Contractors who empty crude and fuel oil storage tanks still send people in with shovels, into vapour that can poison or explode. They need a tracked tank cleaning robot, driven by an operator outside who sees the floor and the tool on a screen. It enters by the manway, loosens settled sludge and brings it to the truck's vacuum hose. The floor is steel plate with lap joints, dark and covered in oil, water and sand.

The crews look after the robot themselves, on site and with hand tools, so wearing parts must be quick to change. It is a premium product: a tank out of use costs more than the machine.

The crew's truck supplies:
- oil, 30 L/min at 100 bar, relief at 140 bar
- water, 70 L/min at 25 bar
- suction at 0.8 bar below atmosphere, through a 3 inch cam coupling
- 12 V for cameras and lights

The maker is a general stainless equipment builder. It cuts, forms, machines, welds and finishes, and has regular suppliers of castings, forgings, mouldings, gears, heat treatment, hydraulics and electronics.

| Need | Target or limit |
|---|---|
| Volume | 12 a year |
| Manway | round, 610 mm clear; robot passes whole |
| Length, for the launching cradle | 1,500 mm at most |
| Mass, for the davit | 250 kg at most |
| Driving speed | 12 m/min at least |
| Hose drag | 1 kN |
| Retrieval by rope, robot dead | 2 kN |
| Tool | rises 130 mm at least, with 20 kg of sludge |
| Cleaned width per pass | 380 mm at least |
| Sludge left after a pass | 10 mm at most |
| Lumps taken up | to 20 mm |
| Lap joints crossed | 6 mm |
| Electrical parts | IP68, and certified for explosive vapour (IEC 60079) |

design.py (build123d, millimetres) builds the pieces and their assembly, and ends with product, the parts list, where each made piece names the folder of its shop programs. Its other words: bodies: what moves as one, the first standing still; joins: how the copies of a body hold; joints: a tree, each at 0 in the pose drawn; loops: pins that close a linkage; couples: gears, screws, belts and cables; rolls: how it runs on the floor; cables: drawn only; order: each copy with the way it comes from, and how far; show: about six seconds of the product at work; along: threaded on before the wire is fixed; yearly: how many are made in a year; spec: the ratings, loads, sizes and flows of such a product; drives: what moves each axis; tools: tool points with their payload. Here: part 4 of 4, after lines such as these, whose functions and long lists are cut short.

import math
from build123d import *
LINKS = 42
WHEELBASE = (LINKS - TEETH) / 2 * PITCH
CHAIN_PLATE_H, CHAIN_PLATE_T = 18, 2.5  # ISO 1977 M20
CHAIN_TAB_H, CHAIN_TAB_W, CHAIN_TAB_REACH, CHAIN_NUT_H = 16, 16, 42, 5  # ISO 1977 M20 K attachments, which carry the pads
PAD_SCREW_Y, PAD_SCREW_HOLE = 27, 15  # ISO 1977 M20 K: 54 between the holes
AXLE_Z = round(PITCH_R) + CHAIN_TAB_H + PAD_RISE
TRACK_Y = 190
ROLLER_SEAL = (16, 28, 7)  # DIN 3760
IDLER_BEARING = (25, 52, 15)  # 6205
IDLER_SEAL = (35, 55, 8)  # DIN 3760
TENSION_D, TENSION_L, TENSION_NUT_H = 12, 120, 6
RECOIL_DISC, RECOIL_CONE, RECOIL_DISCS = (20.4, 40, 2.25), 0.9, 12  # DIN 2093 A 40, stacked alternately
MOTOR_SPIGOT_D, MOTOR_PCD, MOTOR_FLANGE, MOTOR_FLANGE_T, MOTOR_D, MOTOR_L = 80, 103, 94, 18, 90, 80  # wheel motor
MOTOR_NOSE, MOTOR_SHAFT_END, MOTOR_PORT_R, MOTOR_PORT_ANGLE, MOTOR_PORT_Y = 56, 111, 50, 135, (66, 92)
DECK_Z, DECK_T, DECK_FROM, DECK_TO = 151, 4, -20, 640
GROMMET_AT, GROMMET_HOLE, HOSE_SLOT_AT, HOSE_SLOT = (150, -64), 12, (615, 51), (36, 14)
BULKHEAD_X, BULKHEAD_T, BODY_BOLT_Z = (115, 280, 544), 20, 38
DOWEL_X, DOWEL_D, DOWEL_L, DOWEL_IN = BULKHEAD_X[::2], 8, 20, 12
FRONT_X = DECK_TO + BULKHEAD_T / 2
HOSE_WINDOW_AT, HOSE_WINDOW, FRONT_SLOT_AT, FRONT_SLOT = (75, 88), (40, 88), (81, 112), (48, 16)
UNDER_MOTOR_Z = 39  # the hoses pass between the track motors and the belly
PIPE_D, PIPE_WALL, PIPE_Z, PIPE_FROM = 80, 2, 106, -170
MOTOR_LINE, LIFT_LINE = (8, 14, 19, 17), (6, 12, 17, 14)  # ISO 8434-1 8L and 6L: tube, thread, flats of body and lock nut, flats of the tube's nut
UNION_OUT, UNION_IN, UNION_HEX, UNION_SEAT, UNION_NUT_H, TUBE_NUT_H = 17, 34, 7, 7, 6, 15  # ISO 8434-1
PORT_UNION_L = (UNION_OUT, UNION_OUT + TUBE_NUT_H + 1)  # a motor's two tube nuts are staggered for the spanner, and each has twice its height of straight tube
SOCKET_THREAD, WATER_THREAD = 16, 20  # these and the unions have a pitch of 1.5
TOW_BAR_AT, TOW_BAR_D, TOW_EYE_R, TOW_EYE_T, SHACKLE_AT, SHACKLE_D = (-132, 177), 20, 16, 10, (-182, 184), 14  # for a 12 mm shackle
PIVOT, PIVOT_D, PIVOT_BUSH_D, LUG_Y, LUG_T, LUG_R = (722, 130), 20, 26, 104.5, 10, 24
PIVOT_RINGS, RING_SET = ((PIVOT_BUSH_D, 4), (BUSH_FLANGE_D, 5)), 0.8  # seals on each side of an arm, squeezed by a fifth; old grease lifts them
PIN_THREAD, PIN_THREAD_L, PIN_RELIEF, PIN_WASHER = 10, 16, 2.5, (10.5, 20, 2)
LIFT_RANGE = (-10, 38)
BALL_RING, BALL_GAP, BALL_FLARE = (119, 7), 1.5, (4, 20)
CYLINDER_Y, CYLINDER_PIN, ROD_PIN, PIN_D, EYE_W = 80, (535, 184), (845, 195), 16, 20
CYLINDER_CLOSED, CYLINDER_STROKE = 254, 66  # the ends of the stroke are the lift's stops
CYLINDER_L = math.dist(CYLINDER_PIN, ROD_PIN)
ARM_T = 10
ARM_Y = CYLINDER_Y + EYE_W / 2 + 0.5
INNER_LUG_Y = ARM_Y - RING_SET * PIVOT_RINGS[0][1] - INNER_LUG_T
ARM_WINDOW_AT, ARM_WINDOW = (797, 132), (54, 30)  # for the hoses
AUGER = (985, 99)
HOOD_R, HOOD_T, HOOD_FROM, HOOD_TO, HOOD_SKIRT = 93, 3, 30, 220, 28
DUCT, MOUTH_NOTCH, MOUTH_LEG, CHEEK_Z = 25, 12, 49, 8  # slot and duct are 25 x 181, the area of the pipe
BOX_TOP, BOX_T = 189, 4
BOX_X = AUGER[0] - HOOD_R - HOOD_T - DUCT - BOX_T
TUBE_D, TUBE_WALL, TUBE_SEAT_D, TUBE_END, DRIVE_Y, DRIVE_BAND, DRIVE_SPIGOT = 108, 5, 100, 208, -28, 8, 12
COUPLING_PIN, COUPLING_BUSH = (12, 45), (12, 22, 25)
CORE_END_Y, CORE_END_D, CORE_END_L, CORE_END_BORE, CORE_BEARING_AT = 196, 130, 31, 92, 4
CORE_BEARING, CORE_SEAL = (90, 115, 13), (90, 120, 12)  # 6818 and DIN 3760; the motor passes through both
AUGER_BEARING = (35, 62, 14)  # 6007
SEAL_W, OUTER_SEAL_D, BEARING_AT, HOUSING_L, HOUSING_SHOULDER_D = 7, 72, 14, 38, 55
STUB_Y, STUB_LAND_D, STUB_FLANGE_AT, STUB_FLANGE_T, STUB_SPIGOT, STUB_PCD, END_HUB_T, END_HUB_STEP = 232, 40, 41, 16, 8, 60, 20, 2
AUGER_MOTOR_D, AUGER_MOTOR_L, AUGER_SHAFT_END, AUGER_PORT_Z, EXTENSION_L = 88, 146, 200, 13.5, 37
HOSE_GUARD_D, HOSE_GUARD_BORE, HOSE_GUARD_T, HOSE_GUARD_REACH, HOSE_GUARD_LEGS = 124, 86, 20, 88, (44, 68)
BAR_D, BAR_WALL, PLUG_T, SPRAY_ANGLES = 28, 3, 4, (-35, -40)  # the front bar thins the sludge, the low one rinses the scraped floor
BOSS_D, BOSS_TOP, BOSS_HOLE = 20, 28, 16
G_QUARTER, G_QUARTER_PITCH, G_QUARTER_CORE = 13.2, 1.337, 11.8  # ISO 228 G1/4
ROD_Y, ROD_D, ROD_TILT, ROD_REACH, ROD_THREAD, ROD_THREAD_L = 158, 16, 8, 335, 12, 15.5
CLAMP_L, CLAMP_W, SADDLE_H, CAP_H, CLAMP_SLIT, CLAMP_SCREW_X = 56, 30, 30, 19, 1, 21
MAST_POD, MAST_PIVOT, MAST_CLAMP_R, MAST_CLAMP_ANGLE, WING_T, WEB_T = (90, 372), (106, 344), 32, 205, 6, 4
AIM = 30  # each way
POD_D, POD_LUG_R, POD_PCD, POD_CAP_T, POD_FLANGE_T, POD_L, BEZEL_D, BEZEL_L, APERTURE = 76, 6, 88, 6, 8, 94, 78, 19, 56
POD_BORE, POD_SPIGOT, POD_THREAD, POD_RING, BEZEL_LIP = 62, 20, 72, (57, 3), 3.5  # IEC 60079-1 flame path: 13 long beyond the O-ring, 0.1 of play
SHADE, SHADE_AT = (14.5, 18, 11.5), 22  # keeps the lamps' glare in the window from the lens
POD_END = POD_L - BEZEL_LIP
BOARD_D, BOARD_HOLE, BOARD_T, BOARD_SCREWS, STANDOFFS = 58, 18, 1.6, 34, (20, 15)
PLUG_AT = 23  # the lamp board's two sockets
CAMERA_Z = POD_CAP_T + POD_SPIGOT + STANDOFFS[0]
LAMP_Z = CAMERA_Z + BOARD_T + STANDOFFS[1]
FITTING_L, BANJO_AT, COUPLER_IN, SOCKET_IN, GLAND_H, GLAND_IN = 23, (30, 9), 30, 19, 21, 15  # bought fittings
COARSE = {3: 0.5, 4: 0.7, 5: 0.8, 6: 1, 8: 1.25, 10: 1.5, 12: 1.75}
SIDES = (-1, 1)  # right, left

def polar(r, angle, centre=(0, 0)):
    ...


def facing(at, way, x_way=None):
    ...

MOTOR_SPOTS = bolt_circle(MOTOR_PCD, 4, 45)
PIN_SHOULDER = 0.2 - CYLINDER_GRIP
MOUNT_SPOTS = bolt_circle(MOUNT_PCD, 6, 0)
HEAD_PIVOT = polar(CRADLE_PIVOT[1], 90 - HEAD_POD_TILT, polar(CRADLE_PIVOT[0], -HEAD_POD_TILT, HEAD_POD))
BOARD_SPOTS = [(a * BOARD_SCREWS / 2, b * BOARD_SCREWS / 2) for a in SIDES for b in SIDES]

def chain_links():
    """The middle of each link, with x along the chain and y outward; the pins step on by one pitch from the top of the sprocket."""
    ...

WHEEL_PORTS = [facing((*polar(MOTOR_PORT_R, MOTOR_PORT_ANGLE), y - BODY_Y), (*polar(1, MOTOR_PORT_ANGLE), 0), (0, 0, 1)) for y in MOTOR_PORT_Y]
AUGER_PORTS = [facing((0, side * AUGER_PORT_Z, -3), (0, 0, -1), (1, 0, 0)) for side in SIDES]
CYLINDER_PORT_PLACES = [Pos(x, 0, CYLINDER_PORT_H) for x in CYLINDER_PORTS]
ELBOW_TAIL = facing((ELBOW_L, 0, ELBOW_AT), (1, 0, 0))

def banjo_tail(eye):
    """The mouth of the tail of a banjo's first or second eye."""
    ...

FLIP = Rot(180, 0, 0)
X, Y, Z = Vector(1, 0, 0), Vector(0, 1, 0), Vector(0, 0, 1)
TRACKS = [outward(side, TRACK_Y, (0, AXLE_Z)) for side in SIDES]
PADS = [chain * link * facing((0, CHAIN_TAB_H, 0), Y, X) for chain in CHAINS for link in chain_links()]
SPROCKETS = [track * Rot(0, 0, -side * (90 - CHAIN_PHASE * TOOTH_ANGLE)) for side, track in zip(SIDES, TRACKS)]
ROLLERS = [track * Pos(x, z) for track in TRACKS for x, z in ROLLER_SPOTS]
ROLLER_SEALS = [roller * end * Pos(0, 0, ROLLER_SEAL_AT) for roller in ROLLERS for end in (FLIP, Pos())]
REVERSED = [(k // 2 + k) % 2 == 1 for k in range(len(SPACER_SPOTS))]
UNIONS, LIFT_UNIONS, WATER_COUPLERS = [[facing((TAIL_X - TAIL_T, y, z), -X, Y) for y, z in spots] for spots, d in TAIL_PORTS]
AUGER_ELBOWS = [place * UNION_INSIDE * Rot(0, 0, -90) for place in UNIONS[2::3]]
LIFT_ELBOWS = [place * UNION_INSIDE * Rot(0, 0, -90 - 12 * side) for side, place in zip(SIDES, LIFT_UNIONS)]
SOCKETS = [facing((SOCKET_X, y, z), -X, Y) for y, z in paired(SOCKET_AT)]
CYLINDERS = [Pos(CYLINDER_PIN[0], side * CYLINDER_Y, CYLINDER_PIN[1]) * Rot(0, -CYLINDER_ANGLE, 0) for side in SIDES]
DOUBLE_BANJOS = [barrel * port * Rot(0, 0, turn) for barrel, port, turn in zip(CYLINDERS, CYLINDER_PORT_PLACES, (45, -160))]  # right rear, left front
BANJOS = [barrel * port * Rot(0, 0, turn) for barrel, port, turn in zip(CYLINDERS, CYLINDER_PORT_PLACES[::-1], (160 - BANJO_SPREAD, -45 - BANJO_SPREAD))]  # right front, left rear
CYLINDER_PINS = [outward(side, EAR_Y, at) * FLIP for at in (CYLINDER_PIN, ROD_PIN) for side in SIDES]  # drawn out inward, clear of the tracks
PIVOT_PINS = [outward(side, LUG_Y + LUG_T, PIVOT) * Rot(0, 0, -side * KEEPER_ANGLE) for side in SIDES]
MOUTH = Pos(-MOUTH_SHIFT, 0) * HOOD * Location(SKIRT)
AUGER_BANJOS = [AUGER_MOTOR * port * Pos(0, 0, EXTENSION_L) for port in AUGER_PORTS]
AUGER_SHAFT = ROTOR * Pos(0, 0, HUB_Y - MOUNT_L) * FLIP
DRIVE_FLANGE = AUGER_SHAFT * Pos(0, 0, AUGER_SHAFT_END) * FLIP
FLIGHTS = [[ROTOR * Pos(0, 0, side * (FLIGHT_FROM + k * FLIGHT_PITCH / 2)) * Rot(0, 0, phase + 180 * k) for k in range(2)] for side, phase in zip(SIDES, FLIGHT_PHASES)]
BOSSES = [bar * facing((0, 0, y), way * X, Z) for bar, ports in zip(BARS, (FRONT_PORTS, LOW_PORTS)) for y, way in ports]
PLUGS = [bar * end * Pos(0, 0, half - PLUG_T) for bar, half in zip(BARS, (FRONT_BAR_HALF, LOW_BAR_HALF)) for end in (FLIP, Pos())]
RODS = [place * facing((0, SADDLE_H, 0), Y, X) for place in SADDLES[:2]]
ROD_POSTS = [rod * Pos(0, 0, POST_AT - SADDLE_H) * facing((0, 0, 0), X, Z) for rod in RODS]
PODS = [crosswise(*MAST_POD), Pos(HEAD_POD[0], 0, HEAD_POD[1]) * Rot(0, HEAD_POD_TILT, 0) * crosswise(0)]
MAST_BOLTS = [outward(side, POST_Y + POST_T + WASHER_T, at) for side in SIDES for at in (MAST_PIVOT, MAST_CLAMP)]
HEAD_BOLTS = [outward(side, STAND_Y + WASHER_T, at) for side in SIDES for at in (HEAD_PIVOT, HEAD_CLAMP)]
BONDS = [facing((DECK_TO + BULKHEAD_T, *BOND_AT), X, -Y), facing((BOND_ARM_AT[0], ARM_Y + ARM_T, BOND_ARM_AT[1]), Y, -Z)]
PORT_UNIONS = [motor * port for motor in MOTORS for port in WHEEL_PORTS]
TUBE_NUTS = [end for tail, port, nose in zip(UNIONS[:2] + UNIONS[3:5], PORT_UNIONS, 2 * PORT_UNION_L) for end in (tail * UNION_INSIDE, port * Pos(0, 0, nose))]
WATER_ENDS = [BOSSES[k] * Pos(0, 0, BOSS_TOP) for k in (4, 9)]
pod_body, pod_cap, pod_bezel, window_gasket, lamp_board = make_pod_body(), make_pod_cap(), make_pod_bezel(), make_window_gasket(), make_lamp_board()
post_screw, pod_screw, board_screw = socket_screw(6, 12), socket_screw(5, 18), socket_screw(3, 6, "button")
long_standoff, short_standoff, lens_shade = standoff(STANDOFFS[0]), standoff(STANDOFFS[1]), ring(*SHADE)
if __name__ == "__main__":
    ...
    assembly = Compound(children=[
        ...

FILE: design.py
        *[pod * Pos(0, 0, LAMP_Z) * lamp_board for pod in PODS],  # Lamp board
        *[pod * Pos(*spot, LAMP_Z + BOARD_T) * board_screw for pod in PODS for spot in BOARD_SPOTS],  # Board screw
        *[pod * Pos(0, 0, CAMERA_Z + SHADE_AT) * lens_shade for pod in PODS],  # Lens shade
    ])


# ================================================================ product
STEEL, HARD, SPRING, BRONZE, BRIGHT = "stainless steel 316", "stainless steel 420", "stainless spring steel 301", "phosphor bronze", "polished stainless steel"
NAMES = ("right", "left")


def copies(name, first, last=None):
    return [f"{name}-{n}" for n in range(first, (last or first) + 1)]


def share(name, each, k):
    """The copies that belong to the k-th of several like groups."""
    return copies(name, k * each + 1, (k + 1) * each)


def at(place, *point):
    return [round(v, 2) for v in (place * Pos(*(point or (0, 0, 0)))).position]


def way(place, *direction):
    return [round(v, 4) for v in (place * Pos(*(direction or (0, 0, 1)))).position - place.position]


def thread(male, d, pitch, place, length, start=0):
    """From start on the z axis of a place, downward."""
    return {"male": male, "d": d, "pitch": pitch, "from": at(place, 0, 0, start), "to": at(place, 0, 0, start - length)}


def ports(places):
    return [thread(False, G_QUARTER, G_QUARTER_PITCH, place, 12) for place in places]


def made(names, material=STEEL, finish=BRIGHT, **more):
    return {name: {"folder": name.lower().replace(" ", "_").replace("-", "_"), "material": material, "finish": finish, **more} for name in names.split(", ")}


def bought(names, what, material=STEEL, finish=BRIGHT, **more):
    return {name: {"bought": what, "material": material, "finish": finish, **more} for name in names.split(", ")}


def seal(name, sizes, grams):
    return bought(name, "rotary shaft seal {} x {} x {}, type AS, fkm".format(*sizes), "rubber FKM", "black rubber", grams=grams)


def through_tail(body, lock, hose_end, size, grams):
    """An oil line's bulkhead union, its lock nut, and the hose end inside it. Its outer thread takes the tether's hose."""
    tube, d = size[:2]
    return {**bought(body, f"bulkhead union ISO 8434-1 {tube}L, M{d} x 1.5, 315 bar", grams=grams[0], threads=[thread(True, d, 1.5, HERE, UNION_IN)]),
            **bought(lock, f"lock nut of a bulkhead union ISO 8434-1 {tube}L, M{d} x 1.5", grams=grams[1], threads=[thread(False, d, 1.5, HERE, UNION_NUT_H, UNION_NUT_H)]),
            **bought(hose_end, f"crimped hose end DN{tube - 2}, 90 degrees, with swivel nut M{d} x 1.5, 250 bar", grams=grams[2], threads=[thread(False, d, 1.5, HERE, UNION_SEAT)])}


def stud_union(name, nose, grams):
    return bought(name, f"stud union ISO 8434-1 8L, male G1/4 with face seal, {nose} high, 315 bar", grams=grams, threads=G_MALE + [thread(True, MOTOR_LINE[1], 1.5, HERE, UNION_OUT - UNION_HEX, nose)])


HERE = Pos()
G_MALE = [thread(True, G_QUARTER, G_QUARTER_PITCH, HERE, 10)]
WHEEL_MOTOR = "hydraulic orbital wheel motor 160 cm3, 215 Nm at 100 bar, 300 Nm at 140 bar, 32 mm keyed shaft, high-pressure shaft seal, nickel-plated"
CORE_MOTOR = "hydraulic orbital motor 100 cm3, rear mount and ports, 135 Nm at 100 bar, 190 Nm at 140 bar, 32 mm keyed shaft, high-pressure shaft seal, nickel-plated"
CYLINDER = "stainless hydraulic cylinder, bore 32, rod 20, stroke 66, with 34 mm stop tube and 9 mm rod extension, bushed eyes for 16 mm pins, 180 bar"
SEALED_6007, SEALED_6205, SEALED_6818 = [f"ball bearing {name}-2RS, {d} x {outside} x {width}, stainless" for name, (d, outside, width) in ((6007, AUGER_BEARING), (6205, IDLER_BEARING), (6818, CORE_BEARING))]

pieces = {
    **made("Deck, Nut plate, Bulkhead, Front bulkhead, Rear bulkhead, Belly plate, Suction pipe, Swivel socket, Tail plate, Tail arm, Pivot lug, Cylinder lug, Pivot pin"),
    **made("Cylinder pin", threads=[thread(True, PIN_THREAD, COARSE[PIN_THREAD], HERE, PIN_THREAD_L - PIN_RELIEF, PIN_SHOULDER - PIN_RELIEF)]),
    **made("Suction riser, Tow bar, Tow eye, Sling eye, Socket plate, Short oil tube, Long oil tube, Inner lug, Pin keeper"),
    **made("Inner plate, Slide plate, Frame spacer, Guide spacer, Shoe stud, End washer, Idler axle, Fork arm, Yoke, Thrust block, Pad core"),
    **made("Roller axle, Seal sleeve, Stub shaft, Motor mount", HARD),  # the seals' lands are hardened and ground
    **made("Recoil sleeve, Recoil seat", HARD),  # hardened under the disc springs, and packed with grease
    **made("Outer plate, End disc, Motor disc", finish="brushed stainless steel"),
    **made("Sprocket, Idler, Track roller, Slider, Chain shoe, Skid", BRONZE, "bronze"),
    **made("Chain guide, Swivel seat", "HDPE", "black plastic"),
    **made("Pad, Scraper lip, Mouth lip, Cover gasket", "rubber NBR", "dark grey rubber"),  # an antistatic compound
    **made("Hood, End ring, Lift arm, Cylinder ear, Suction box, Box cover, Mouth bar, Suction neck, Swivel ball, Lip strip, Mouth strip, Lip spacer"),
    **made("Bearing housing, Hose guard, Drive flange, Drive hub, Motor tube, Core end, Bearing tube, End hub"),
    **made("Left-hand flight, Right-hand flight", "brass C260", "brass"),
    **made("Front spray tube, Low spray tube, Bar plug, Nozzle boss, Arm saddle, Clamp cap, Rod sleeve, Rod post, Rod bracket"),
    **made("Rod saddle", threads=[thread(False, ROD_THREAD, COARSE[ROD_THREAD], facing((0, SADDLE_H, 0), Y), SADDLE_H - BAR_D / 2)]),
    **made("Spray rod", threads=[thread(True, ROD_THREAD, COARSE[ROD_THREAD], HERE, ROD_THREAD_L)]),
    **made("Right mast post, Left mast post, Cradle wing, Cradle web, Head cradle, Pod stand, Pod cap"),
    **made("Pod body", threads=[thread(True, POD_THREAD, 1.5, HERE, BEZEL_L - BEZEL_LIP, POD_END)]),
    **made("Pod bezel", threads=[thread(False, POD_THREAD, 1.5, HERE, BEZEL_L - BEZEL_LIP, POD_END)]),
    **made("Window gasket", "rubber FKM", "black rubber"),
    **made("Lamp board", "FR4", "white"),

    # Screws are A4-80. Those without a lock nut are set with locking compound, which also keeps them from galling.
    # The flanges of stub shaft and auger motor, their screws, the seal sleeves and the nozzles are set with anaerobic sealant.
    **bought("Outer bolt, Inner bolt, Body bolt, Motor bolt, Stud bolt", "ISO4017 M10x25"),
    **bought("Guide bolt", "ISO4017 M10x30"),
    **bought("Slide bolt", "ISO4762 M10x30"),
    **bought("End bolt, Earth stud", "ISO4017 M8x20"),
    **bought("Slider screw", "ISO10642 M8x20"),
    **bought("Flange screw", "ISO4026 M8x10"),
    **bought("Aim bolt", "ISO4017 M8x25"),
    **bought("Rod screw, Shoe bolt", "ISO4017 M8x16"),
    **bought("Fork screw, Hub screw, Stub screw, Rear screw", "ISO4762 M8x20"),
    **bought("Bond screw", "ISO4762 M6x10"),
    **bought("Post screw, Keeper screw", "ISO4762 M6x12"),
    **bought("Disc screw, Skid screw", "ISO4762 M6x16"),
    **bought("Guard screw", "ISO4762 M6x20"),
    **bought("Clamp screw", "ISO4762 M6x30"),
    **bought("Mount screw", "ISO4762 M8x55"),
    **bought("Pod screw", "ISO4762 M5x18"),
    **bought("Pad screw", "ISO10642 M6x14"),
    **bought("Belly screw", "ISO7380 M6x12"),
    **bought("Lip stud", "weld stud M5 x 16, ISO 13918 PT, stainless A4", grams=2.5, threads=[thread(True, 5, 0.8, HERE, 14, 16)]),
    **bought("Lip nut", "ISO7040 M5"),
    **bought("Cover stud", "weld stud M6 x 16, ISO 13918 PT, stainless A4", grams=3.6, threads=[thread(True, 6, 1, HERE, 14, 16)]),
    **bought("Cover nut", "ISO7040 M6"),
    **bought("Board screw", "ISO7380 M3x6"),
    **bought("Aim nut, Earth nut", "ISO7040 M8"),
    **bought("Aim washer", "ISO7089 M8"),
    **bought("Tension screw", f"ISO4017 M{TENSION_D}x{TENSION_L}"),
    **bought("Shoe washer", "large washer ISO7093 M8, 24 x 2, stainless A4", grams=6.3),
    **bought("Disc spring", "disc spring DIN 2093 A, 40 x 20.4 x 2.25, free height 3.15, stainless, 6150 N", SPRING, grams=16.4),
    **bought("Tension nut", f"ISO4035 M{TENSION_D}"),  # two, jammed together as a collar
    **{name: {"bought": f"ISO4035 M{d}x1.5", "material": STEEL, "finish": BRIGHT} for name, d in (("Panel nut", SOCKET_THREAD), ("Water nut", WATER_THREAD))},
    **bought("Track dowel", f"ISO2338 {DOWEL_D}x{DOWEL_L}"),
    **bought("Coupling pin", "ISO2338 {}x{}".format(*COUPLING_PIN)),
    **bought("Coupling bush", "rubber bush for a pin coupling, {} x {} x {}, 80 Shore A".format(*COUPLING_BUSH), "rubber NBR", "black rubber", grams=8),
    **bought("Grease nipple", "flush grease nipple DIN 3405 A M6, stainless", grams=2, threads=[thread(True, 6, 1, HERE, 5.5)]),
    **bought("Pivot shim", "pack of shim rings DIN 988, 20 x 28 x 0.9", grams=2),  # drawn as one
    **bought("Key", "parallel key DIN 6885 A 10 x 8 x 45", grams=27),
    **bought("Pin washer", f"ISO7089 M{PIN_THREAD}"),
    **bought("Pin nut", f"ISO7040 M{PIN_THREAD}"),
    **bought("Stub circlip", "shaft circlip DIN 471 35 x 1.5, groove 33 x 1.6", SPRING, grams=4.1, flexible=True),
    **bought("Housing circlip", "bore circlip DIN 472 62 x 2, groove 65 x 2.15", SPRING, grams=12, flexible=True),
    **bought("Pivot bush", "flanged solid bronze bush ISO 4379, 20 x 26 x 15, flange 32 x 3, with grease groove", BRONZE, "bronze", grams=35),
    **bought("Idler bearing inner", SEALED_6205, grams=45),
    **bought("Idler bearing outer", SEALED_6205, grams=85),
    **bought("Core bearing inner", SEALED_6818, grams=105),
    **bought("Core bearing outer", SEALED_6818, grams=175),
    **bought("Auger bearing inner", SEALED_6007, grams=55),
    **bought("Auger bearing outer", SEALED_6007, grams=100),
    **seal("Roller seal", ROLLER_SEAL, 5),
    **seal("Idler seal", IDLER_SEAL, 20),
    **seal("Outer auger seal", (AUGER_BEARING[0], OUTER_SEAL_D, SEAL_W), 38),
    **seal("Inner auger seal", (STUB_LAND_D, AUGER_BEARING[1], SEAL_W), 24),
    **seal("Core seal", CORE_SEAL, 105),

    **bought("Swivel O-ring", "ORING {}x{}".format(*BALL_RING), "rubber FKM", "black rubber"),
    **bought("Pod O-ring", "ORING {}x{}".format(*POD_RING), "rubber FKM", "black rubber"),
    **bought("Inner pivot O-ring", "ORING {}x{}".format(*PIVOT_RINGS[0]), "rubber FKM", "black rubber"),
    **bought("Outer pivot O-ring", "ORING {}x{}".format(*PIVOT_RINGS[1]), "rubber FKM", "black rubber"),
    **bought("Grommet", "rubber grommet for a 12 mm hole, 12 x 8, 4 mm panel", "rubber NBR", "black rubber", grams=1),
    **{name: {"bought": f"oval rubber grommet, opening {slot[0]} x {slot[1]}, for a plate of {t} mm", "material": "rubber NBR", "finish": "black rubber", "grams": grams}
       for name, slot, t, grams in (("Deck grommet", HOSE_SLOT, DECK_T, 2), ("Front grommet", FRONT_SLOT, BULKHEAD_T, 6), ("Arm grommet", ARM_WINDOW, ARM_T, 5))},
    **bought("Lens shade", "black silicone sleeve {} x {} x {}".format(*SHADE), "silicone", "black rubber", grams=1.5),
    **bought("Chain", "conveyor chain ISO 1977 M20, pitch 40, 1680 mm long with its connecting link, K attachments with all-metal M6 lock nuts both sides, stainless", grams=3600,
             threads=[thread(False, 6, 1, link * facing((0, CHAIN_TAB_H, side * PAD_SCREW_Y), Y), CHAIN_PLATE_T + CHAIN_NUT_H) for link in chain_links() for side in SIDES]),
    **bought("Track motor", WHEEL_MOTOR, "cast iron", "nickel", grams=5500, threads=ports(WHEEL_PORTS) + [thread(False, 10, 1.5, Pos(spot), MOTOR_FLANGE_T) for spot in MOTOR_SPOTS]),
    **bought("Track motor shaft", WHEEL_MOTOR, "alloy steel 42CrMo4", "nickel", grams=1200, threads=[thread(False, 8, 1.25, HERE, 18, MOTOR_SHAFT_END)]),
    **bought("Auger motor", CORE_MOTOR, "cast iron", "nickel", grams=4900, threads=ports(AUGER_PORTS) + [thread(False, 8, 1.25, Pos(spot) * FLIP, 16) for spot in MOUNT_SPOTS]),
    **bought("Auger motor shaft", CORE_MOTOR, "alloy steel 42CrMo4", "nickel", grams=1300),
    **bought("Lift cylinder", CYLINDER, grams=1450, threads=ports(CYLINDER_PORT_PLACES)),
    **bought("Piston rod", CYLINDER, finish="chrome", grams=740),
    **stud_union("Long port union", PORT_UNION_L[1], 52),
    **stud_union("Port union", PORT_UNION_L[0], 35),
    **bought("Tube nut", "tube nut with cutting ring, ISO 8434-1 8L, M14 x 1.5", grams=18, threads=[thread(False, MOTOR_LINE[1], 1.5, HERE, UNION_SEAT)]),
    **through_tail("Bulkhead union", "Union nut", "Auger hose elbow", MOTOR_LINE, (50, 7.5, 52)),
    **through_tail("Lift union", "Lift nut", "Lift hose elbow", LIFT_LINE, (42, 6.5, 32)),
    **bought("Water hose end", "plug-in hose fitting DN8, male G1/4 with face seal, 200 bar", grams=35, threads=G_MALE),
    **bought("Banjo", "banjo hose end DN4 with its bolt and two bonded seals, G1/4", grams=55, threads=G_MALE),
    **bought("Double banjo", "two banjo hose ends DN4 on a double bolt, with three bonded seals, G1/4", grams=100, threads=G_MALE),
    **bought("Auger banjo", "banjo hose end DN6 with its bolt and two bonded seals, G1/4", grams=60, threads=G_MALE),
    **bought("Port extension", f"hydraulic extension, male and female G1/4, {EXTENSION_L} long, with face seal, 350 bar", grams=70, threads=G_MALE + ports([Pos(0, 0, EXTENSION_L)])),
    **bought("Nozzle", "flat jet nozzle G1/4, 40 degrees, 2 mm, 7 l/min at 10 bar", grams=18, threads=G_MALE),
    **bought("Wide nozzle", "flat jet nozzle G1/4, 90 degrees, 2 mm, 7 l/min at 10 bar", grams=18, threads=G_MALE),  # their fans are 154 wide on the floor, and 144 apart
    **bought("Water plug", "bulkhead quick coupler plug for water, DN10, 45 l/min, straight through, M20 x 1.5, with plug-in hose fitting", grams=95,
             threads=[thread(True, WATER_THREAD, 1.5, HERE, 20)]),  # drawn as one with its hose fitting
    **bought("Camera socket", "Ex e M12 panel socket for the 12 V supply and video, 4 poles, 4 A, M16 x 1.5, potted on its cable, IP68 on both sides", grams=22, threads=[thread(True, 16, 1.5, HERE, SOCKET_IN)]),
    **bought("Cable gland", "Ex d cable gland M16 x 1.5, long thread with O-ring, cable 4.5 to 8 mm, stainless, IP68", grams=40, threads=[thread(True, 16, 1.5, HERE, GLAND_IN)]),
    **bought("Cam coupling", "cam coupling EN 14420-7 DN80, male half with weld socket", grams=750),
    **bought("Ring terminal", "bare ring terminal 6 mm2, M6", "copper", "tin", grams=3),
    **bought("Window", "toughened sight glass DIN 7080, 63 x 10", "glass", "clear", grams=72),
    **bought("Camera", "board camera 42 x 42, 1080p AHD, 12 V 1.5 W, M12 lens", "FR4", "black plastic", grams=25),
    **{name: {"bought": f"male-female hexagon standoff M3 x {length} + 6, 5.5 across flats, brass", "material": "brass", "finish": "brass", "grams": round(length * 0.2227, 2),
              "threads": [thread(True, 3, 0.5, HERE, 5.25, -0.75), thread(False, 3, 0.5, HERE, 6, length)]} for name, length in zip(("Long standoff", "Short standoff"), STANDOFFS)},
}


def pod_parts(k):
    counts = {"Pod body": 1, "Pod cap": 1, "Pod bezel": 1, "Pod O-ring": 1, "Window gasket": 2, "Window": 1, "Pod screw": 4, "Cable gland": 1,
              "Long standoff": 4, "Camera": 1, "Short standoff": 4, "Lamp board": 1, "Board screw": 4, "Lens shade": 1}
    return [copy for name, each in counts.items() for copy in share(name, each, k)]


def every(**counts):
    return [copy for name, count in counts.items() for copy in copies(name.replace("_", " "), 1, count)]


bodies = {
    "frame": ["Deck-1"],
    **{f"{n} sprocket": [f"{name}-{k + 1}" for name in ("Track motor shaft", "Key", "Sprocket", "End washer", "End bolt")] for k, n in enumerate(NAMES)},
    **{f"{n} idler": share("Idler", 1, k) + share("Idler bearing outer", 2, k) + share("Idler seal", 2, k) for k, n in enumerate(NAMES)},
    **{f"roller {k + 1}": share("Track roller", 1, k) + share("Roller seal", 2, k) for k in range(len(ROLLERS))},
    **{f"{n} barrel": share("Lift cylinder", 1, k) + share("Banjo", 1, k) + share("Double banjo", 1, k) for k, n in enumerate(NAMES)},
    **{f"{n} rod": share("Piston rod", 1, k) for k, n in enumerate(NAMES)},
    "head": every(Hood=1, End_ring=2, Lift_arm=2, Cylinder_ear=2, Suction_box=1, Suction_neck=1, Swivel_ball=1, Scraper_lip=2, Lip_strip=2, Mouth_lip=1, Mouth_strip=1, Lip_stud=7, Lip_spacer=7, Lip_nut=7,
                  Arm_grommet=2, End_disc=1, Motor_disc=1, Disc_screw=12, Hub_screw=4, Bearing_housing=1, Auger_bearing_outer=1, Housing_circlip=1, Outer_auger_seal=1, Inner_auger_seal=1,
                  Motor_mount=1, Core_bearing_inner=1, Mount_screw=6, Auger_motor=1, Port_extension=2, Auger_banjo=2, Hose_guard=1, Guard_screw=3, Skid=2, Skid_screw=4, Pivot_bush=2, Pivot_shim=2,
                  Mouth_bar=2, Box_cover=1, Cover_gasket=1, Cover_stud=4, Cover_nut=4,
                  Front_spray_tube=1, Low_spray_tube=1, Bar_plug=4, Nozzle_boss=10, Nozzle=4, Wide_nozzle=4, Water_hose_end=2, Rod_saddle=2, Arm_saddle=2, Clamp_cap=4, Clamp_screw=8,
                  Spray_rod=2, Rod_sleeve=2, Rod_post=2, Rod_screw=2, Rod_bracket=2, Pod_stand=1) + copies("Cylinder pin", 3, 4) + copies("Pin washer", 3, 4) + copies("Pin nut", 3, 4) + ["Ring terminal-2", "Bond screw-2"]
            + copies("Inner pivot O-ring", 1, 2) + copies("Outer pivot O-ring", 1, 2),
    "auger": every(Auger_motor_shaft=1, Drive_flange=1, Flange_screw=1, Coupling_pin=6, Coupling_bush=6, Drive_hub=1, Motor_tube=1, Core_end=1, Core_bearing_outer=1, Core_seal=1,
                   Bearing_tube=1, End_hub=1, Stub_shaft=1, Stub_screw=4, Auger_bearing_inner=1, Stub_circlip=1) + ["Key-3"] + copies("Left-hand flight", 1, 2) + copies("Right-hand flight", 1, 2),
    "mast pod": every(Cradle_wing=2, Cradle_web=1) + pod_parts(0),
    "head pod": ["Head cradle-1"] + share("Aim bolt", 4, 1) + share("Aim washer", 4, 1) + share("Aim washer", 4, 3) + share("Aim nut", 4, 1) + pod_parts(1),
}


def joined(how, first, *others):
    return [[other, first, how] for group in others for other in ([group] if isinstance(group, str) else group)]


joins = [
    # TIG welds
    *joined("weld", "Deck-1", every(Bulkhead=3, Front_bulkhead=1, Tail_arm=2, Cylinder_lug=4, Sling_eye=4, Nut_plate=2, Socket_plate=1)),
    *joined("weld", "Suction pipe-1", every(Bulkhead=3, Rear_bulkhead=1, Suction_riser=1)),
    *joined("weld", "Front bulkhead-1", every(Suction_riser=1, Swivel_socket=1, Pivot_lug=2, Inner_lug=2), copies("Sling eye", 3, 4)),
    *joined("weld", "Tail plate-1", every(Suction_pipe=1, Tail_arm=2, Cam_coupling=1, Tow_eye=1)),
    *joined("weld", "Tow bar-1", every(Tail_arm=2, Tow_eye=1)),
    *[[f"Pin keeper-{n}", f"Pivot pin-{n}", "weld"] for n in (1, 2)],
    *joined("weld", "Hood-1", every(End_ring=2, Lift_arm=2, Suction_box=1, Rod_bracket=2, Mouth_bar=2)),
    *joined("weld", "Suction box-1", every(Lift_arm=2, Cylinder_ear=2, Suction_neck=1, Mouth_bar=2)),
    *joined("weld", "Box cover-1", "Pod stand-1"),
    *joined("weld", "Suction neck-1", "Swivel ball-1"),
    *[join for k in range(2) for join in joined("weld", f"Rod bracket-{k + 1}", share("Rod sleeve", 1, k), share("Rod post", 1, k)) + joined("weld", f"Lift arm-{k + 1}", share("Arm saddle", 1, k))],
    *[join for k, tube in enumerate(("Front spray tube-1", "Low spray tube-1")) for join in joined("weld", tube, share("Bar plug", 2, k), share("Nozzle boss", 5, k))],
    *joined("weld", "Drive hub-1", "Motor tube-1", "Bearing tube-1"),
    *joined("weld", "Bearing tube-1", "End hub-1"),
    *joined("weld", "Motor tube-1", "Core end-1"),
    *joined("weld", "Cradle web-1", every(Cradle_wing=2)),
    # capacitor discharge welds
    *joined("weld", "Hood-1", copies("Lip stud", 1, 4)),
    *joined("weld", "Suction box-1", copies("Lip stud", 5, 7), every(Cover_stud=4)),
    *joined("solder", "Bearing tube-1", copies("Left-hand flight", 1, 2)),
    *joined("solder", "Motor tube-1", copies("Right-hand flight", 1, 2)),
    *[join for k in range(2) for join in joined("press", f"Lift arm-{k + 1}", share("Pivot bush", 1, k)) + joined("press", f"Idler-{k + 1}", share("Idler bearing outer", 2, k), share("Idler seal", 2, k))],
    *joined("press", "Bearing housing-1", "Outer auger seal-1", "Inner auger seal-1"),
    *joined("press", "Stub shaft-1", "Auger bearing inner-1"),
    *joined("press", "Swivel socket-1", "Swivel seat-1"),
    *joined("press", "Core end-1", "Core bearing outer-1", "Core seal-1"),
    *joined("press", "Drive flange-1", every(Coupling_pin=6)),
    *joined("press", "Drive hub-1", every(Coupling_bush=6)),
    *[join for k in range(2) for join in joined("press", f"Inner plate-{k + 1}", share("Roller axle", 4, k))],
    *[join for k in range(len(ROLLERS)) for join in joined("press", f"Track roller-{k + 1}", share("Roller seal", 2, k))],
    *joined("press", "Bulkhead-1", "Track dowel-1", "Track dowel-3"),
    *joined("press", "Bulkhead-3", "Track dowel-2", "Track dowel-4"),
    *[[f"Window-{n}", f"Pod body-{n}", "glue"] for n in (1, 2)],  # cemented with silicone, as a flameproof joint
    *joined("snap", "Deck-1", "Grommet-1", every(Deck_grommet=2)),
    *joined("snap", "Front bulkhead-1", every(Front_grommet=2)),
    *[join for n in (1, 2) for join in ([f"Arm grommet-{n}", f"Lift arm-{n}", "snap"], [f"Lens shade-{n}", f"Camera-{n}", "press"])],
    *[[f"Pad-{n}", f"Pad core-{n}", "overmould"] for n in range(1, len(PADS) + 1)],
]


def hinge(name, on, moves, centre, y=0, axis=1, **more):
    return {"name": name, "type": "hinge", "on": on, "moves": moves, "at": [centre[0], y, centre[1]], "axis": [0, axis, 0], **more}


joints = [
    *[hinge(f"{n} track", "frame", f"{n} sprocket", (0, AXLE_Z), side * TRACK_Y) for n, side in zip(NAMES, SIDES)],
    *[hinge(f"{n} idler", "frame", f"{n} idler", (WHEELBASE, AXLE_Z), side * TRACK_Y) for n, side in zip(NAMES, SIDES)],
    *[hinge(f"roller {k + 1}", "frame", f"roller {k + 1}", at(place)[::2], at(place)[1]) for k, place in enumerate(ROLLERS)],
    hinge("lift", "frame", "head", PIVOT, axis=-1, range=list(LIFT_RANGE)),
    *[hinge(f"{n} barrel", "frame", f"{n} barrel", CYLINDER_PIN, side * CYLINDER_Y, -1, range=[-5, 15]) for n, side in zip(NAMES, SIDES)],
    *[{"name": f"{n} rod", "type": "slide", "on": f"{n} barrel", "moves": f"{n} rod", "at": at(place), "axis": way(place, 1, 0, 0),
       "range": [round(CYLINDER_CLOSED - CYLINDER_L + stroke, 1) for stroke in (0, CYLINDER_STROKE)]} for n, place in zip(NAMES, CYLINDERS)],
    hinge("auger", "head", "auger", AUGER),
    hinge("mast aim", "frame", "mast pod", MAST_PIVOT, range=[-AIM, AIM], holds_by=["Cradle wing-1", "Right mast post-1"]),
    hinge("head aim", "head", "head pod", HEAD_PIVOT, range=[-AIM, AIM], holds_by=["Head cradle-1", "Pod stand-1"]),
]


def put(what, direction=None, travel=30, **more):
    step = {"put": [what] if isinstance(what, str) else what, **more}
    return {**step, "from": [round(v, 4) for v in direction], "travel": travel} if direction is not None else step


def group(name, *steps):
    return {"group": name, "steps": list(steps)}


def each(names, places, travel=30, sign=1):
    """One step a copy, along the z axis of its place."""
    return [put(name, Vector(way(place)) * sign, travel) for name, place in zip(names, places)]


def track_steps(k):
    """A track is built whole on the bench, and goes on and off the body's dowels with only its outer plates away."""
    n, out = NAMES[k], SIDES[k] * Y
    spacers, ends, rollers = share("Frame spacer", 8, k), list(zip((2 * k + 1, 2 * k + 2), (-out, out))), range(4 * k + 1, 4 * k + 5)
    pads = list(zip(range(k * LINKS + 1, (k + 1) * LINKS + 1), PADS[k * LINKS:]))
    return [
        group(f"{n} springs", put(f"Recoil sleeve-{k + 1}"), *[put(name, -X, 40) for name in share("Disc spring", RECOIL_DISCS, k)[::-1]], put(f"Recoil seat-{k + 1}", -X)),
        group(f"{n} recoil", put(f"Thrust block-{k + 1}"), put(f"Tension screw-{k + 1}", -X, 125), put(f"@{n} springs", X, 105), *[put(name, X, 65) for name in share("Tension nut", 2, k)]),
        group(f"{n} shoe", put(f"Chain shoe-{k + 1}"), put(share("Shoe stud", 2, k), -out), put(share("Shoe washer", 2, k), out), put(share("Shoe bolt", 2, k), out)),
        *[group(f"oil tube {i + 1}", put(f"{size} oil tube-{k + 1}"), *each(share("Tube nut", 2, i), TUBE_NUTS[2 * i:], 20, -1)) for i, size in enumerate(("Long", "Short"), 2 * k)],
        group(f"{n} idler", put(f"Idler-{k + 1}"), put(f"Idler axle-{k + 1}", out, 90),
              *[put([f"Idler bearing inner-{i}", f"Idler bearing outer-{i}"], end, 55) for i, end in ends],
              *[put(f"Idler seal-{i}", end, 35) for i, end in ends], *[put(f"Seal sleeve-{i}", end, 35) for i, end in ends],
              *[put(f"Fork arm-{i}", end, 25) for i, end in ends], put(f"Yoke-{k + 1}", -X, 30),
              *[step for i, end in ends for step in (put(share("Fork screw", 2, i - 1), end), put(f"Slider-{i}", end), put(f"Slider screw-{i}", end))], put(f"@{n} recoil", -X, 45)),
        *[group(f"roller {i}", put(f"Track roller-{i}"), *each(share("Roller seal", 2, i - 1), ROLLER_SEALS[2 * i - 2:], 15)) for i in rollers],
        *[group(f"pad {i}", put(f"Pad core-{i}"), put(f"Pad-{i}", in_place="poured")) for i, place in pads],  # pressed and cured on its core
        group(f"{n} track", put(f"Inner plate-{k + 1}"), put(share("Roller axle", 4, k), out), put(share("Grease nipple", 4, k), out, 10), put(f"Slide plate-{2 * k + 1}", out), put(f"@{n} idler", out, 130),
              put([name for name, turned in zip(spacers, REVERSED) if not turned], out), put(share("Chain guide", 2, k), out, 80), put([name for name, turned in zip(spacers, REVERSED) if turned], out, 80),
              put(share("Inner bolt", 10, k), -out),
              *[put(name, way(TRACKS[k], 0, side, 0), 45) for name, side in zip(share("Guide spacer", 2, k), SIDES)], put(share("Guide bolt", 2, 2 * k), -out, 35),
              put(f"@{n} shoe", -Z, 50), put(share("Stud bolt", 2, k), -out),
              put([f"Track motor-{k + 1}", f"Track motor shaft-{k + 1}"], -out, 120), put(share("Motor bolt", 4, k), out),
              *each([f"Port union-{k + 1}", f"Long port union-{k + 1}"], PORT_UNIONS[2 * k:]),
              put(f"Key-{k + 1}", way(SPROCKETS[k], 1, 0, 0), 10), put(f"Sprocket-{k + 1}", out, 60), put(f"End washer-{k + 1}", out), put(f"End bolt-{k + 1}", out),
              *[put(f"@roller {i}", out, 130) for i in rollers], put(f"Chain-{k + 1}", in_place="wound"),  # laid round the wheels and shut by its connecting link
              *[step for i, place in pads for step in (put(f"@pad {i}", way(place), 20), put(share("Pad screw", 2, i - 1), way(place), 20))]),
        put(f"@{n} track", out, 250), put(share("Body bolt", 4, k) + share("Slide bolt", 4, k), out, 150), put(f"Rear screw-{k + 1}", path=[at(Pos(out * -25)), [-15, 0, 0], [0, 0, 120]]),
        put(f"Slide plate-{2 * k + 2}", out), put(f"Outer plate-{k + 1}", out), put(share("Outer bolt", 8, k) + share("Guide bolt", 2, 2 * k + 1), out, 35),
        # each tube is set into its port's union; the bulkhead union then comes through the tail plate and its lock nut, on to the tube's other end
        *[step for i in range(2) for step in (put(f"@oil tube {2 * k + i + 1}", path=[way(PORT_UNIONS[2 * k + i], 0, 0, 10), [0, 0, 60]]), put(f"Union nut-{3 * k + i + 1}", Z, 50), put(f"Bulkhead union-{3 * k + i + 1}", -X, 40))],
    ]


def pod_steps(k):
    ahead, n = Vector(way(PODS[k])), k + 1
    return [
        group(f"camera {n}", put(f"Pod cap-{n}"), put(f"Pod O-ring-{n}", ahead, 15), put(f"Cable gland-{n}", -ahead), put(share("Long standoff", 4, k), ahead), put(f"Camera-{n}", ahead),
              put(share("Short standoff", 4, k), ahead), put(f"Lamp board-{n}", ahead), put(share("Board screw", 4, k), ahead), put(f"Lens shade-{n}", ahead, 12), put(f"Pod body-{n}", ahead, 100),
              put(f"Window gasket-{2 * k + 1}", ahead), put(f"Window-{n}", ahead), put(f"Window gasket-{2 * k + 2}", ahead), put(f"Pod bezel-{n}", ahead)),
        put(f"@camera {n}", ahead, 60), put(share("Pod screw", 4, k), -ahead),
    ]


def pin_steps(k):
    """The two at the cylinders' feet, or the two at their rods."""
    places = CYLINDER_PINS[2 * k:]
    return each(share("Cylinder pin", 2, k), places, 58) + each(share("Pin washer", 2, k), places, 18, -1) + each(share("Pin nut", 2, k), places, 16, -1)


def flight_steps(hand, places):
    return [put(f"{hand} flight-{i + 1}", way(place, 0, 1, 0), 60) for i, place in enumerate(places)]


def spray_bar(k, name, tube, nozzle):
    bosses = BOSSES[5 * k:5 * k + 5]
    return group(name, put(tube), *each(share("Bar plug", 2, k), PLUGS[2 * k:]), *each(share("Nozzle boss", 5, k), bosses), *each(copies(nozzle, 1, 4), bosses), put(f"Water hose end-{k + 1}", way(bosses[4])))


BACK, ROD_UP, LIP_OUT = Vector(way(RODS[0])), Vector(way(ROD_POSTS[0])), way(MOUTH)
HOOD_OPEN = Vector(*polar(1, (HOOD_FROM + HOOD_TO) / 2 + 180)).rotate(Axis.X, 90)
order = [
    group("pipe", put("Suction pipe-1"), put("Suction riser-1", X)),
    group("tail arms", put("Tow bar-1"), put("Tow eye-1", Y, 55), put("Tail arm-1", -Y), put("Tail arm-2", Y)),
    put("Deck-1"), put(every(Nut_plate=2, Bulkhead=3), -Z), put("@pipe", X, 820), put("Rear bulkhead-1", -Z), put("Front bulkhead-1", X), put("Swivel socket-1", X), put(every(Inner_lug=2), X), put(copies("Pivot lug", 1, 2), X),
    put(copies("Cylinder lug", 1, 4), Z), put(every(Sling_eye=4), Z), put("@tail arms", Z), put("Socket plate-1", Z), put("Tail plate-1", -X), put("Cam coupling-1", -X),
    put("Swivel seat-1", X, 80), put("Swivel O-ring-1", X, 20), put(every(Grommet=1, Deck_grommet=2), Z, 10), put(every(Front_grommet=2), -X, 25),
    put("Earth stud-1", X), put("Earth nut-1", -X), put(every(Lift_union=2, Water_plug=2, Camera_socket=2) + ["Bulkhead union-3", "Bulkhead union-6"], -X, 40),
    put(every(Panel_nut=2, Lift_nut=2, Water_nut=2) + ["Union nut-3", "Union nut-6"], X), put(every(Lift_hose_elbow=2), X, 10), put(every(Auger_hose_elbow=2), X, 10),
    *[put(share("Track dowel", 2, k), side * Y, 15) for k, side in enumerate(SIDES)],
    put("Ring terminal-1", X), put("Bond screw-1", X, 12),
    *[put([f"Lift cylinder-{n}", f"Piston rod-{n}"], Z, 60) for n in (1, 2)], *pin_steps(0),

    *track_steps(0), *track_steps(1),

    # The core end's seats are bored once the motor half is welded and brazed. The whole auger then stands on them, and its end hub is faced and bored in line.
    group("motor half", put("Drive hub-1"), put("Motor tube-1", Y, 50), put("Core end-1", Y), *flight_steps("Right-hand", FLIGHTS[1])),
    group("auger", put("@motor half"), put("Bearing tube-1", -Y), put("End hub-1", -Y, 65), *flight_steps("Left-hand", FLIGHTS[0]),
          put(every(Coupling_bush=6), Y, 265), put(["Core bearing inner-1", "Core bearing outer-1"], Y), put("Core seal-1", Y)),  # the bushes are pushed home with a long drift, after the brazing
    group("drive flange", put("Drive flange-1"), put(every(Coupling_pin=6), -Y)),
    group("motor end", put(["Auger motor-1", "Auger motor shaft-1"]), put(every(Port_extension=2), Y), put("Motor mount-1", Y, 45), put("Motor disc-1", Y), put(every(Mount_screw=6), Y, 60),
          put("Key-3", way(AUGER_SHAFT, 1, 0, 0), 10), put("@drive flange", -Y, 60), put("Flange screw-1", way(DRIVE_FLANGE, -1, 0, 0), 15)),
    group("bearing end", put("Bearing housing-1"), put("Inner auger seal-1", Y), put(["Auger bearing inner-1", "Auger bearing outer-1"], -Y), put("Housing circlip-1", -Y, 12)),
    group("cover", put("Box cover-1"), put("Pod stand-1", Z)),
    group("head", put("Hood-1"), put(every(Mouth_bar=2), LIP_OUT), put("Suction box-1", -X), put("Lift arm-1", -Y, 140), put("Lift arm-2", Y, 140), put(copies("Cylinder ear", 1, 2), -X), put(every(Cover_stud=4), Z),
          put("Suction neck-1", -X), put("Swivel ball-1", -X, 130), put(copies("Arm saddle", 1, 2), -Z), put(copies("Rod bracket", 1, 2), Z), put(every(Rod_sleeve=2, Rod_post=2), ROD_UP),
          put("End ring-1", -Y), put("End ring-2", Y), put(every(Lip_stud=7), LIP_OUT, 10), put(every(Lip_spacer=7), LIP_OUT, 18),
          put(every(Scraper_lip=2, Mouth_lip=1), LIP_OUT, 18), put(every(Lip_strip=2, Mouth_strip=1), LIP_OUT, 14), put(every(Lip_nut=7), LIP_OUT, 12), put("Arm grommet-1", -Y, 15), put("Arm grommet-2", Y, 15),
          put("@auger", path=[[0, (TUBE_END - CORE_END_Y - CORE_END_L) / 2, 0], at(Pos(HOOD_OPEN * 200))]), put("Stub shaft-1", -Y, 70), put(copies("Stub screw", 1, 4), -Y, 55),
          put("@motor end", Y, 270), put(share("Disc screw", 6, 1), Y), put(every(Auger_banjo=2), Y), put("Hose guard-1", Y), put(every(Guard_screw=3), Y),
          put("@bearing end", -Y, 45), put("Stub circlip-1", -Y, 12), put("Outer auger seal-1", -Y, 12), put("End disc-1", -Y), put(every(Hub_screw=4, Disc_screw=6), -Y),
          put("Skid-1", -Y, 40), put("Skid-2", Y, 40), put(copies("Skid screw", 1, 2), -Y), put(copies("Skid screw", 3, 4), Y),
          put("Ring terminal-2", Y, 10), put("Bond screw-2", Y, 12), put("Cover gasket-1", Z), put("@cover", Z), put(every(Cover_nut=4), Z, 12),
          *[put(f"{name}-{k + 1}", sign * side * Y, 14) for k, side in enumerate(SIDES) for name, sign in (("Pivot bush", 1), ("Pivot shim", 1), ("Outer pivot O-ring", 1), ("Inner pivot O-ring", -1))]),
    *[group(f"{n} pivot pin", put(f"Pivot pin-{k + 1}"), put(f"Pin keeper-{k + 1}", SIDES[k] * Y), put(f"Grease nipple-{len(ROLLERS) + k + 1}", SIDES[k] * Y)) for k, n in enumerate(NAMES)],
    put("@head", X, 80), *each([f"@{n} pivot pin" for n in NAMES], PIVOT_PINS, 35), *each(every(Keeper_screw=2), PIVOT_PINS),
    *pin_steps(1), *each(every(Banjo=2, Double_banjo=2), BANJOS + DOUBLE_BANJOS),

    spray_bar(1, "low bar", "Low spray tube-1", "Wide nozzle"), put("@low bar", -Z, 40), put(copies("Clamp cap", 3, 4), -Z), put(copies("Clamp screw", 5, 8), -Z, 35),
    *[group(f"spray rod {n}", put(f"Rod saddle-{n}"), put(f"Spray rod-{n}", BACK)) for n in (1, 2)], put(["@spray rod 1", "@spray rod 2"], -BACK, 260), put(copies("Rod screw", 1, 2), ROD_UP),
    spray_bar(0, "front bar", "Front spray tube-1", "Nozzle"), put("@front bar", -BACK, 40), put(copies("Clamp cap", 1, 2), -BACK), put(copies("Clamp screw", 1, 4), -BACK, 35),

    put(["Right mast post-1", "Left mast post-1"], Z), put(copies("Post screw", 1, 6), Z, 12),
    group("mast cradle", put("Cradle web-1"), put("Cradle wing-1", -Y), put("Cradle wing-2", Y)), put("@mast cradle", Z, 90),
    *each(copies("Aim washer", 1, 4), MAST_BOLTS), *each(copies("Aim bolt", 1, 4), MAST_BOLTS), *each(copies("Aim washer", 9, 12), MAST_BOLTS, 16, -1), *each(copies("Aim nut", 1, 4), MAST_BOLTS, 16, -1),
    *pod_steps(0), put("Head cradle-1", Z, 60),
    *each(copies("Aim washer", 5, 8), HEAD_BOLTS), *each(copies("Aim bolt", 5, 8), HEAD_BOLTS),
    *[put(name, path=[way(bolt, 0, 0, -16), [20, 0, 150]]) for n, bolt in zip((5, 6, 7, 8), HEAD_BOLTS) for name in (f"Aim washer-{n + 8}", f"Aim nut-{n}")], *pod_steps(1),

    put("Belly plate-1", -Z), put(copies("Belly screw", 1, 8), -Z),
]


# The tether's lines end at the tail; power pack, valves, stop button and recorder stand outside the tank. Hoses and cables
# The tether is lashed to a steel rope, which is shackled to the tow eye; its lines hang slack from the last lashing to their ends.
# Oil, 100 bar working and 140 bar relief, from four proportional valves that the stop button shuts. The tether's hoses stay screwed to the unions, and are coupled at the power pack:
#   right and left track motor, 6 l/min each: the two upper unions of their side, and a steel tube from each
#   auger motor, 12 l/min: the third union of each side, through the left lift arm and the hose guard
#   lift cylinders, 1 l/min: the two small unions, each to one cylinder and across to the other. Their valve holds the head in its closed centre,
#     lowers it with 20 bar at most, and for work keeps 11 bar on the rod side, whichever way the oil flows, with the other side open to the tank:
#     this holds up half the head's weight, while the head rides over laps and hollows on its skids.
# Water, 28 l/min to each spray bar, 25 bar at most at the tail and 10 at the nozzles: the two low plugs, which no oil line fits.
# Sludge: the outside pump draws it off the floor through the slot under the hood and through the cam coupling, whose female half has its levers level. The box's cover is the clean-out.
# 12 V, 0.33 A a pod, from a 2 A supply in the cabin, which opens a lamp board's 0.5 A fuse on a short and which the gas monitor cuts: plus, minus with the screen, and video run
#   from each camera socket through the gland to J1 of the lamp board; behind its fuse and diode lie the six lamps and J2, which feeds the camera and takes its video back.
# Earth: the tether's bonding wire goes under the nut of the earth stud, and a strap with slack for the whole lift bridges its bushes.
def end(body, place, *point, sign=1, along=(0, 0, 1)):
    return [body, at(place, *point), [sign * v for v in way(place, *along)]]


def via(body, *points):
    return [[body, list(p[:3]), *([list(p[3:])] if len(p) > 3 else [])] for p in points]


def line(d, *parts, finish="stainless steel"):
    return {"d": d, "finish": finish, "through": [p for part in parts for p in ([part] if isinstance(part[0], str) else part)]}


def elbow(last, r, heading):
    """A quarter bend that comes along the heading and ends in a fitting."""
    body, point, arrive = last[0], Vector(last[1]), Vector(last[2])
    turns = [(math.sin(a), math.cos(a)) for a in (math.pi / 2, math.pi / 4)]
    return [[body, at(Pos(point - (arrive * s + heading * (1 - c)) * r)), at(Pos(arrive * c + heading * s))] for s, c in turns] + [last]


def from_tail(place, length=COUPLER_IN):
    return end("frame", place, 0, 0, -length, sign=-1)


def into(body, fitting):
    return end(body, fitting, 0, 0, FITTING_L, sign=-1)


def at_banjo(body, place, eye=0, sign=-1):
    return end(body, place * banjo_tail(eye), sign=sign)


def under_motor(y):
    return via("frame", (-10, y, UNDER_MOTOR_Z, 1, 0, 0), (20, y, UNDER_MOTOR_Z, 1, 0, 0))


def lane(y, z, bulkheads=BULKHEAD_X):
    return via("frame", *[(x, y, z, 1, 0, 0) for x in bulkheads])


def past_pivot(side, d, z, rise):
    """Through the front slot and the inner lug's legs, and on between that lug and the swivel's socket."""
    return via("frame", (FRONT_X, side * FRONT_SLOT_AT[0], z, 1, -side * 0.08, 0.05), (PIVOT[0] - 14, side * (INNER_LUG_Y - d / 2 - 1), z + rise, 1, 0, 0.1))


def through_arm(side, z):
    return via("head", (ARM_WINDOW_AT[0], side * (ARM_Y + ARM_T / 2), z, 0.7, side * 0.7, 0))


def round_disc(z, k):
    """From the arm's window out to the hose guard, and along its channel."""
    channel = AUGER_BANJOS[k] * banjo_tail(0)
    return [*via("head", (832, 176, z + 20, 0.25, 1, 0.1)), end("head", channel, 0, 0, HOSE_GUARD_REACH - BANJO_AT[0] + 5, sign=-1), at_banjo("head", AUGER_BANJOS[k])]


def lift_hose(k, *between):
    side, barrel = SIDES[k], f"{NAMES[k]} barrel"
    *fixed, last = [(x, side * y, z, a, side * b, c) for x, y, z, a, b, c in between]
    return line(7, down_from_tail(LIFT_ELBOWS[k], side * 52), lane(side * 61, 60, BULKHEAD_X[:2]), via("frame", *fixed), via(barrel, last), at_banjo(barrel, DOUBLE_BANJOS[k]))


def down_from_tail(hose_end, y):
    """From an elbow's ferrule in one wide bend, and on under the track motor."""
    start = end("frame", hose_end * ELBOW_TAIL)
    x, r = start[1][0], start[1][2] - UNDER_MOTOR_Z
    knee = polar(r, 225, (x + r, UNDER_MOTOR_Z + r))
    return [start, *via("frame", (round(knee[0], 1), y, round(knee[1], 1), 1, 0, -1), (x + r, y, UNDER_MOTOR_Z, 1, 0, 0)), *under_motor(y)]


def to_pod(body, pod):
    return elbow(end(body, pod, 0, 0, -GLAND_H), 32, Vector(way(pod, 0, 1, 0)))


def in_pod(body, pod):
    plug = LAMP_Z - 6
    return [line(2.2, end(body, pod, 0, 0, GLAND_IN), end(body, pod, 12, 0, 29, along=(1, 0, 0.3)), end(body, pod, 25, 0, CAMERA_Z - 2), end(body, pod, PLUG_AT, 0, plug), finish="black rubber"),
            line(2, end(body, pod, -PLUG_AT, 0, plug, sign=-1), end(body, pod, -24, 0, CAMERA_Z - 6, sign=-1), end(body, pod, -12, 0, CAMERA_Z - 18, along=(1, 0, 0)), end(body, pod, 0, 0, CAMERA_Z - 6), finish="black rubber")]


REAR_BANJO = [(BULKHEAD_X[2], 61, 58, 1, 0, 0.4), (605, 52, 110, 0, 0, 1), (608, 50, DECK_Z, 0.1, -0.2, 1), (615, 39, 194, 0, -0.1, 1), (609, 43, 216, -0.5, 0.5, 0.7)]
FRONT_BANJO = [(BULKHEAD_X[2], 64, 52, 1, 0, 0.2), (623, 53, 108, 0, 0, 1), (624, 50, DECK_Z, 0, 0, 1), (625, 50, 188, 0.1, 0.15, 1), (637, 58, 217, 0.66, 0.3, 0.68)]

cables = [
    line(10, down_from_tail(AUGER_ELBOWS[1], 92), lane(87, 68, BULKHEAD_X[:1]), lane(86, 122, BULKHEAD_X[1:]), past_pivot(1, 10, 128, 14), through_arm(1, 139), round_disc(139, 0)),
    line(10, down_from_tail(AUGER_ELBOWS[0], -92), lane(-84, 51, BULKHEAD_X[:1]), via("frame", (180, -20, 42, 0.4, 1, 0), (212, 54, 76, 0.7, 0.7, 0.5)),
         lane(82, 96, BULKHEAD_X[1:2]), lane(86, 108, BULKHEAD_X[2:]), past_pivot(1, 10, 116, 13), through_arm(1, 128), round_disc(125, 1)),
    *[lift_hose(k, *route) for k, route in enumerate((REAR_BANJO, FRONT_BANJO))],
    *[line(7, at_banjo(f"{NAMES[k]} barrel", DOUBLE_BANJOS[k], 1, 1), at_banjo(f"{NAMES[1 - k]} barrel", BANJOS[1 - k])) for k in range(2)],
    line(12, from_tail(WATER_COUPLERS[1]), under_motor(70), lane(73, 53, BULKHEAD_X[:2]), lane(86, 90, BULKHEAD_X[2:]), past_pivot(1, 12, 100, 12), into("head", WATER_ENDS[1])),
    line(12, from_tail(WATER_COUPLERS[0]), under_motor(-70), lane(-73, 72, BULKHEAD_X[:1]), lane(-86, 100, BULKHEAD_X[1:]), past_pivot(-1, 12, 108, 5), through_arm(-1, 132),
         via("head", (850, -170, 170), (930, -196, 228), (1000, -198, 253, 1, 0, 0.1)), into("head", WATER_ENDS[0])),
    line(7, from_tail(SOCKETS[1], SOCKET_IN), via("frame", (82, 21, 186, 1, 0, 1), (91, 19, 209, 0, -0.1, 1)), to_pod("mast pod", PODS[0]), finish="black rubber"),
    line(7, from_tail(SOCKETS[0], SOCKET_IN), via("frame", (120, -45, 183, 1, -0.62, 0), (141, -58, 173, 0.6, -0.38, -0.7), (*GROMMET_AT, DECK_Z - 3, 0, 0, -1), (159, -64, 125, 1, 0, -1), (182, -64, 116, 1, 0, 0)),
         lane(-66, 120, BULKHEAD_X[1:2]), lane(-82, 122, BULKHEAD_X[2:]), past_pivot(-1, 7, 128, 12), via("head", (775, -56, 165), (806, -28, 215)), to_pod("head pod", PODS[1]), finish="black rubber"),
    *in_pod("mast pod", PODS[0]), *in_pod("head pod", PODS[1]),
    line(4, end("frame", BONDS[0], 18, 0, 2.75, along=(1, 0, 0)), via("frame", (682, 52, 58, 1, 0, -0.1)), via("head", (738, 88, 54, 1, 0.8, 0.2), (757, 103, 82, 0, 0, 1)), end("head", BONDS[1], 18, 0, 2.75, sign=-1, along=(1, 0, 0)), finish="tin"),
]

product = {
    "name": "Tracked tank cleaning robot",
    "yearly": 12,
    "pieces": pieces,
    "bodies": bodies,
    "joins": joins,
    "joints": joints,
    "loops": [{"between": [f"{n} rod", "head"], "at": [ROD_PIN[0], side * CYLINDER_Y, ROD_PIN[1]], "axis": [0, 1, 0]} for n, side in zip(NAMES, SIDES)],
    "couples": [{"follows": joint, "drive": f"{n} track", "between": [wheel, f"Sprocket-{k + 1}"], "belt": f"Chain-{k + 1}"} for k, n in enumerate(NAMES)
                for joint, wheel in [(f"{n} idler", f"Idler-{k + 1}"), *[(f"roller {i}", f"Track roller-{i}") for i in range(4 * k + 1, 4 * k + 5)]]],
    "rolls": {"along": [1, 0, 0], "wheels": [[f"{n} track", f"Sprocket-{k + 1}"] for k, n in enumerate(NAMES)]},
    "drives": [
        *[{"joint": f"{n} track", "by": [f"Track motor-{k + 1}", f"Track motor shaft-{k + 1}"], "rated": 215, "peak": 300, "speed": 204} for k, n in enumerate(NAMES)],
        {"joint": "lift", "by": ["Lift cylinder-1", "Piston rod-1"], "rated": 440, "peak": 610, "speed": 8},
        {"joint": "auger", "by": ["Auger motor-1", "Auger motor shaft-1"], "rated": 135, "peak": 190, "speed": 720},
    ],
    "tools": [{"on": "Hood-1", "at": [AUGER[0], 0, AUGER[1]], "payload_kg": 20}],  # sludge that the head carries up with it
    "cables": cables,
    "order": order,
    "show": [
        {"move": {"lift": 25}, "seconds": 1.2},
        {"light": True, "move": {"roll": 200}, "seconds": 1.2},
        {"move": {"lift": 0, "auger": 360}, "seconds": 1.2},
        {"move": {"roll": 500, "auger": 1440}, "seconds": 2.4, "steady": True},
    ],
    "spec": {
        "size": [1330, 525, 410], "grams": 200000, "volts": 12, "ip": 68,
        "loads": [{"on": "Tow eye-1", "newtons": 2000, "way": [-1, 0, 0], "at": [SHACKLE_AT[0], 0, SHACKLE_AT[1]]}],  # the retrieval rope
        "flows": [{"of": "oily sludge", "bar": 0.8, "in": at(MOUTH, 0, 0, -BOX_T - DUCT / 2), "out": [PIPE_FROM - 35, 0, PIPE_Z], "bore": DUCT},  # from the floor; the slot passes no lump over 25
                  {"of": "oily sludge", "bar": 0.8, "in": [BOX_X - 10, 0, PIVOT[1]], "out": [PIPE_FROM - 35, 0, PIPE_Z], "bore": 75},
                  *[{"of": "water", "bar": 25, "in": at(BOSSES[k + 4], 0, 0, BOSS_TOP + 20), "out": at(BOSSES[k + 3], 0, 0, BOSS_TOP + 8), "bore": 1.8} for k in (0, 5)]],
    },
}
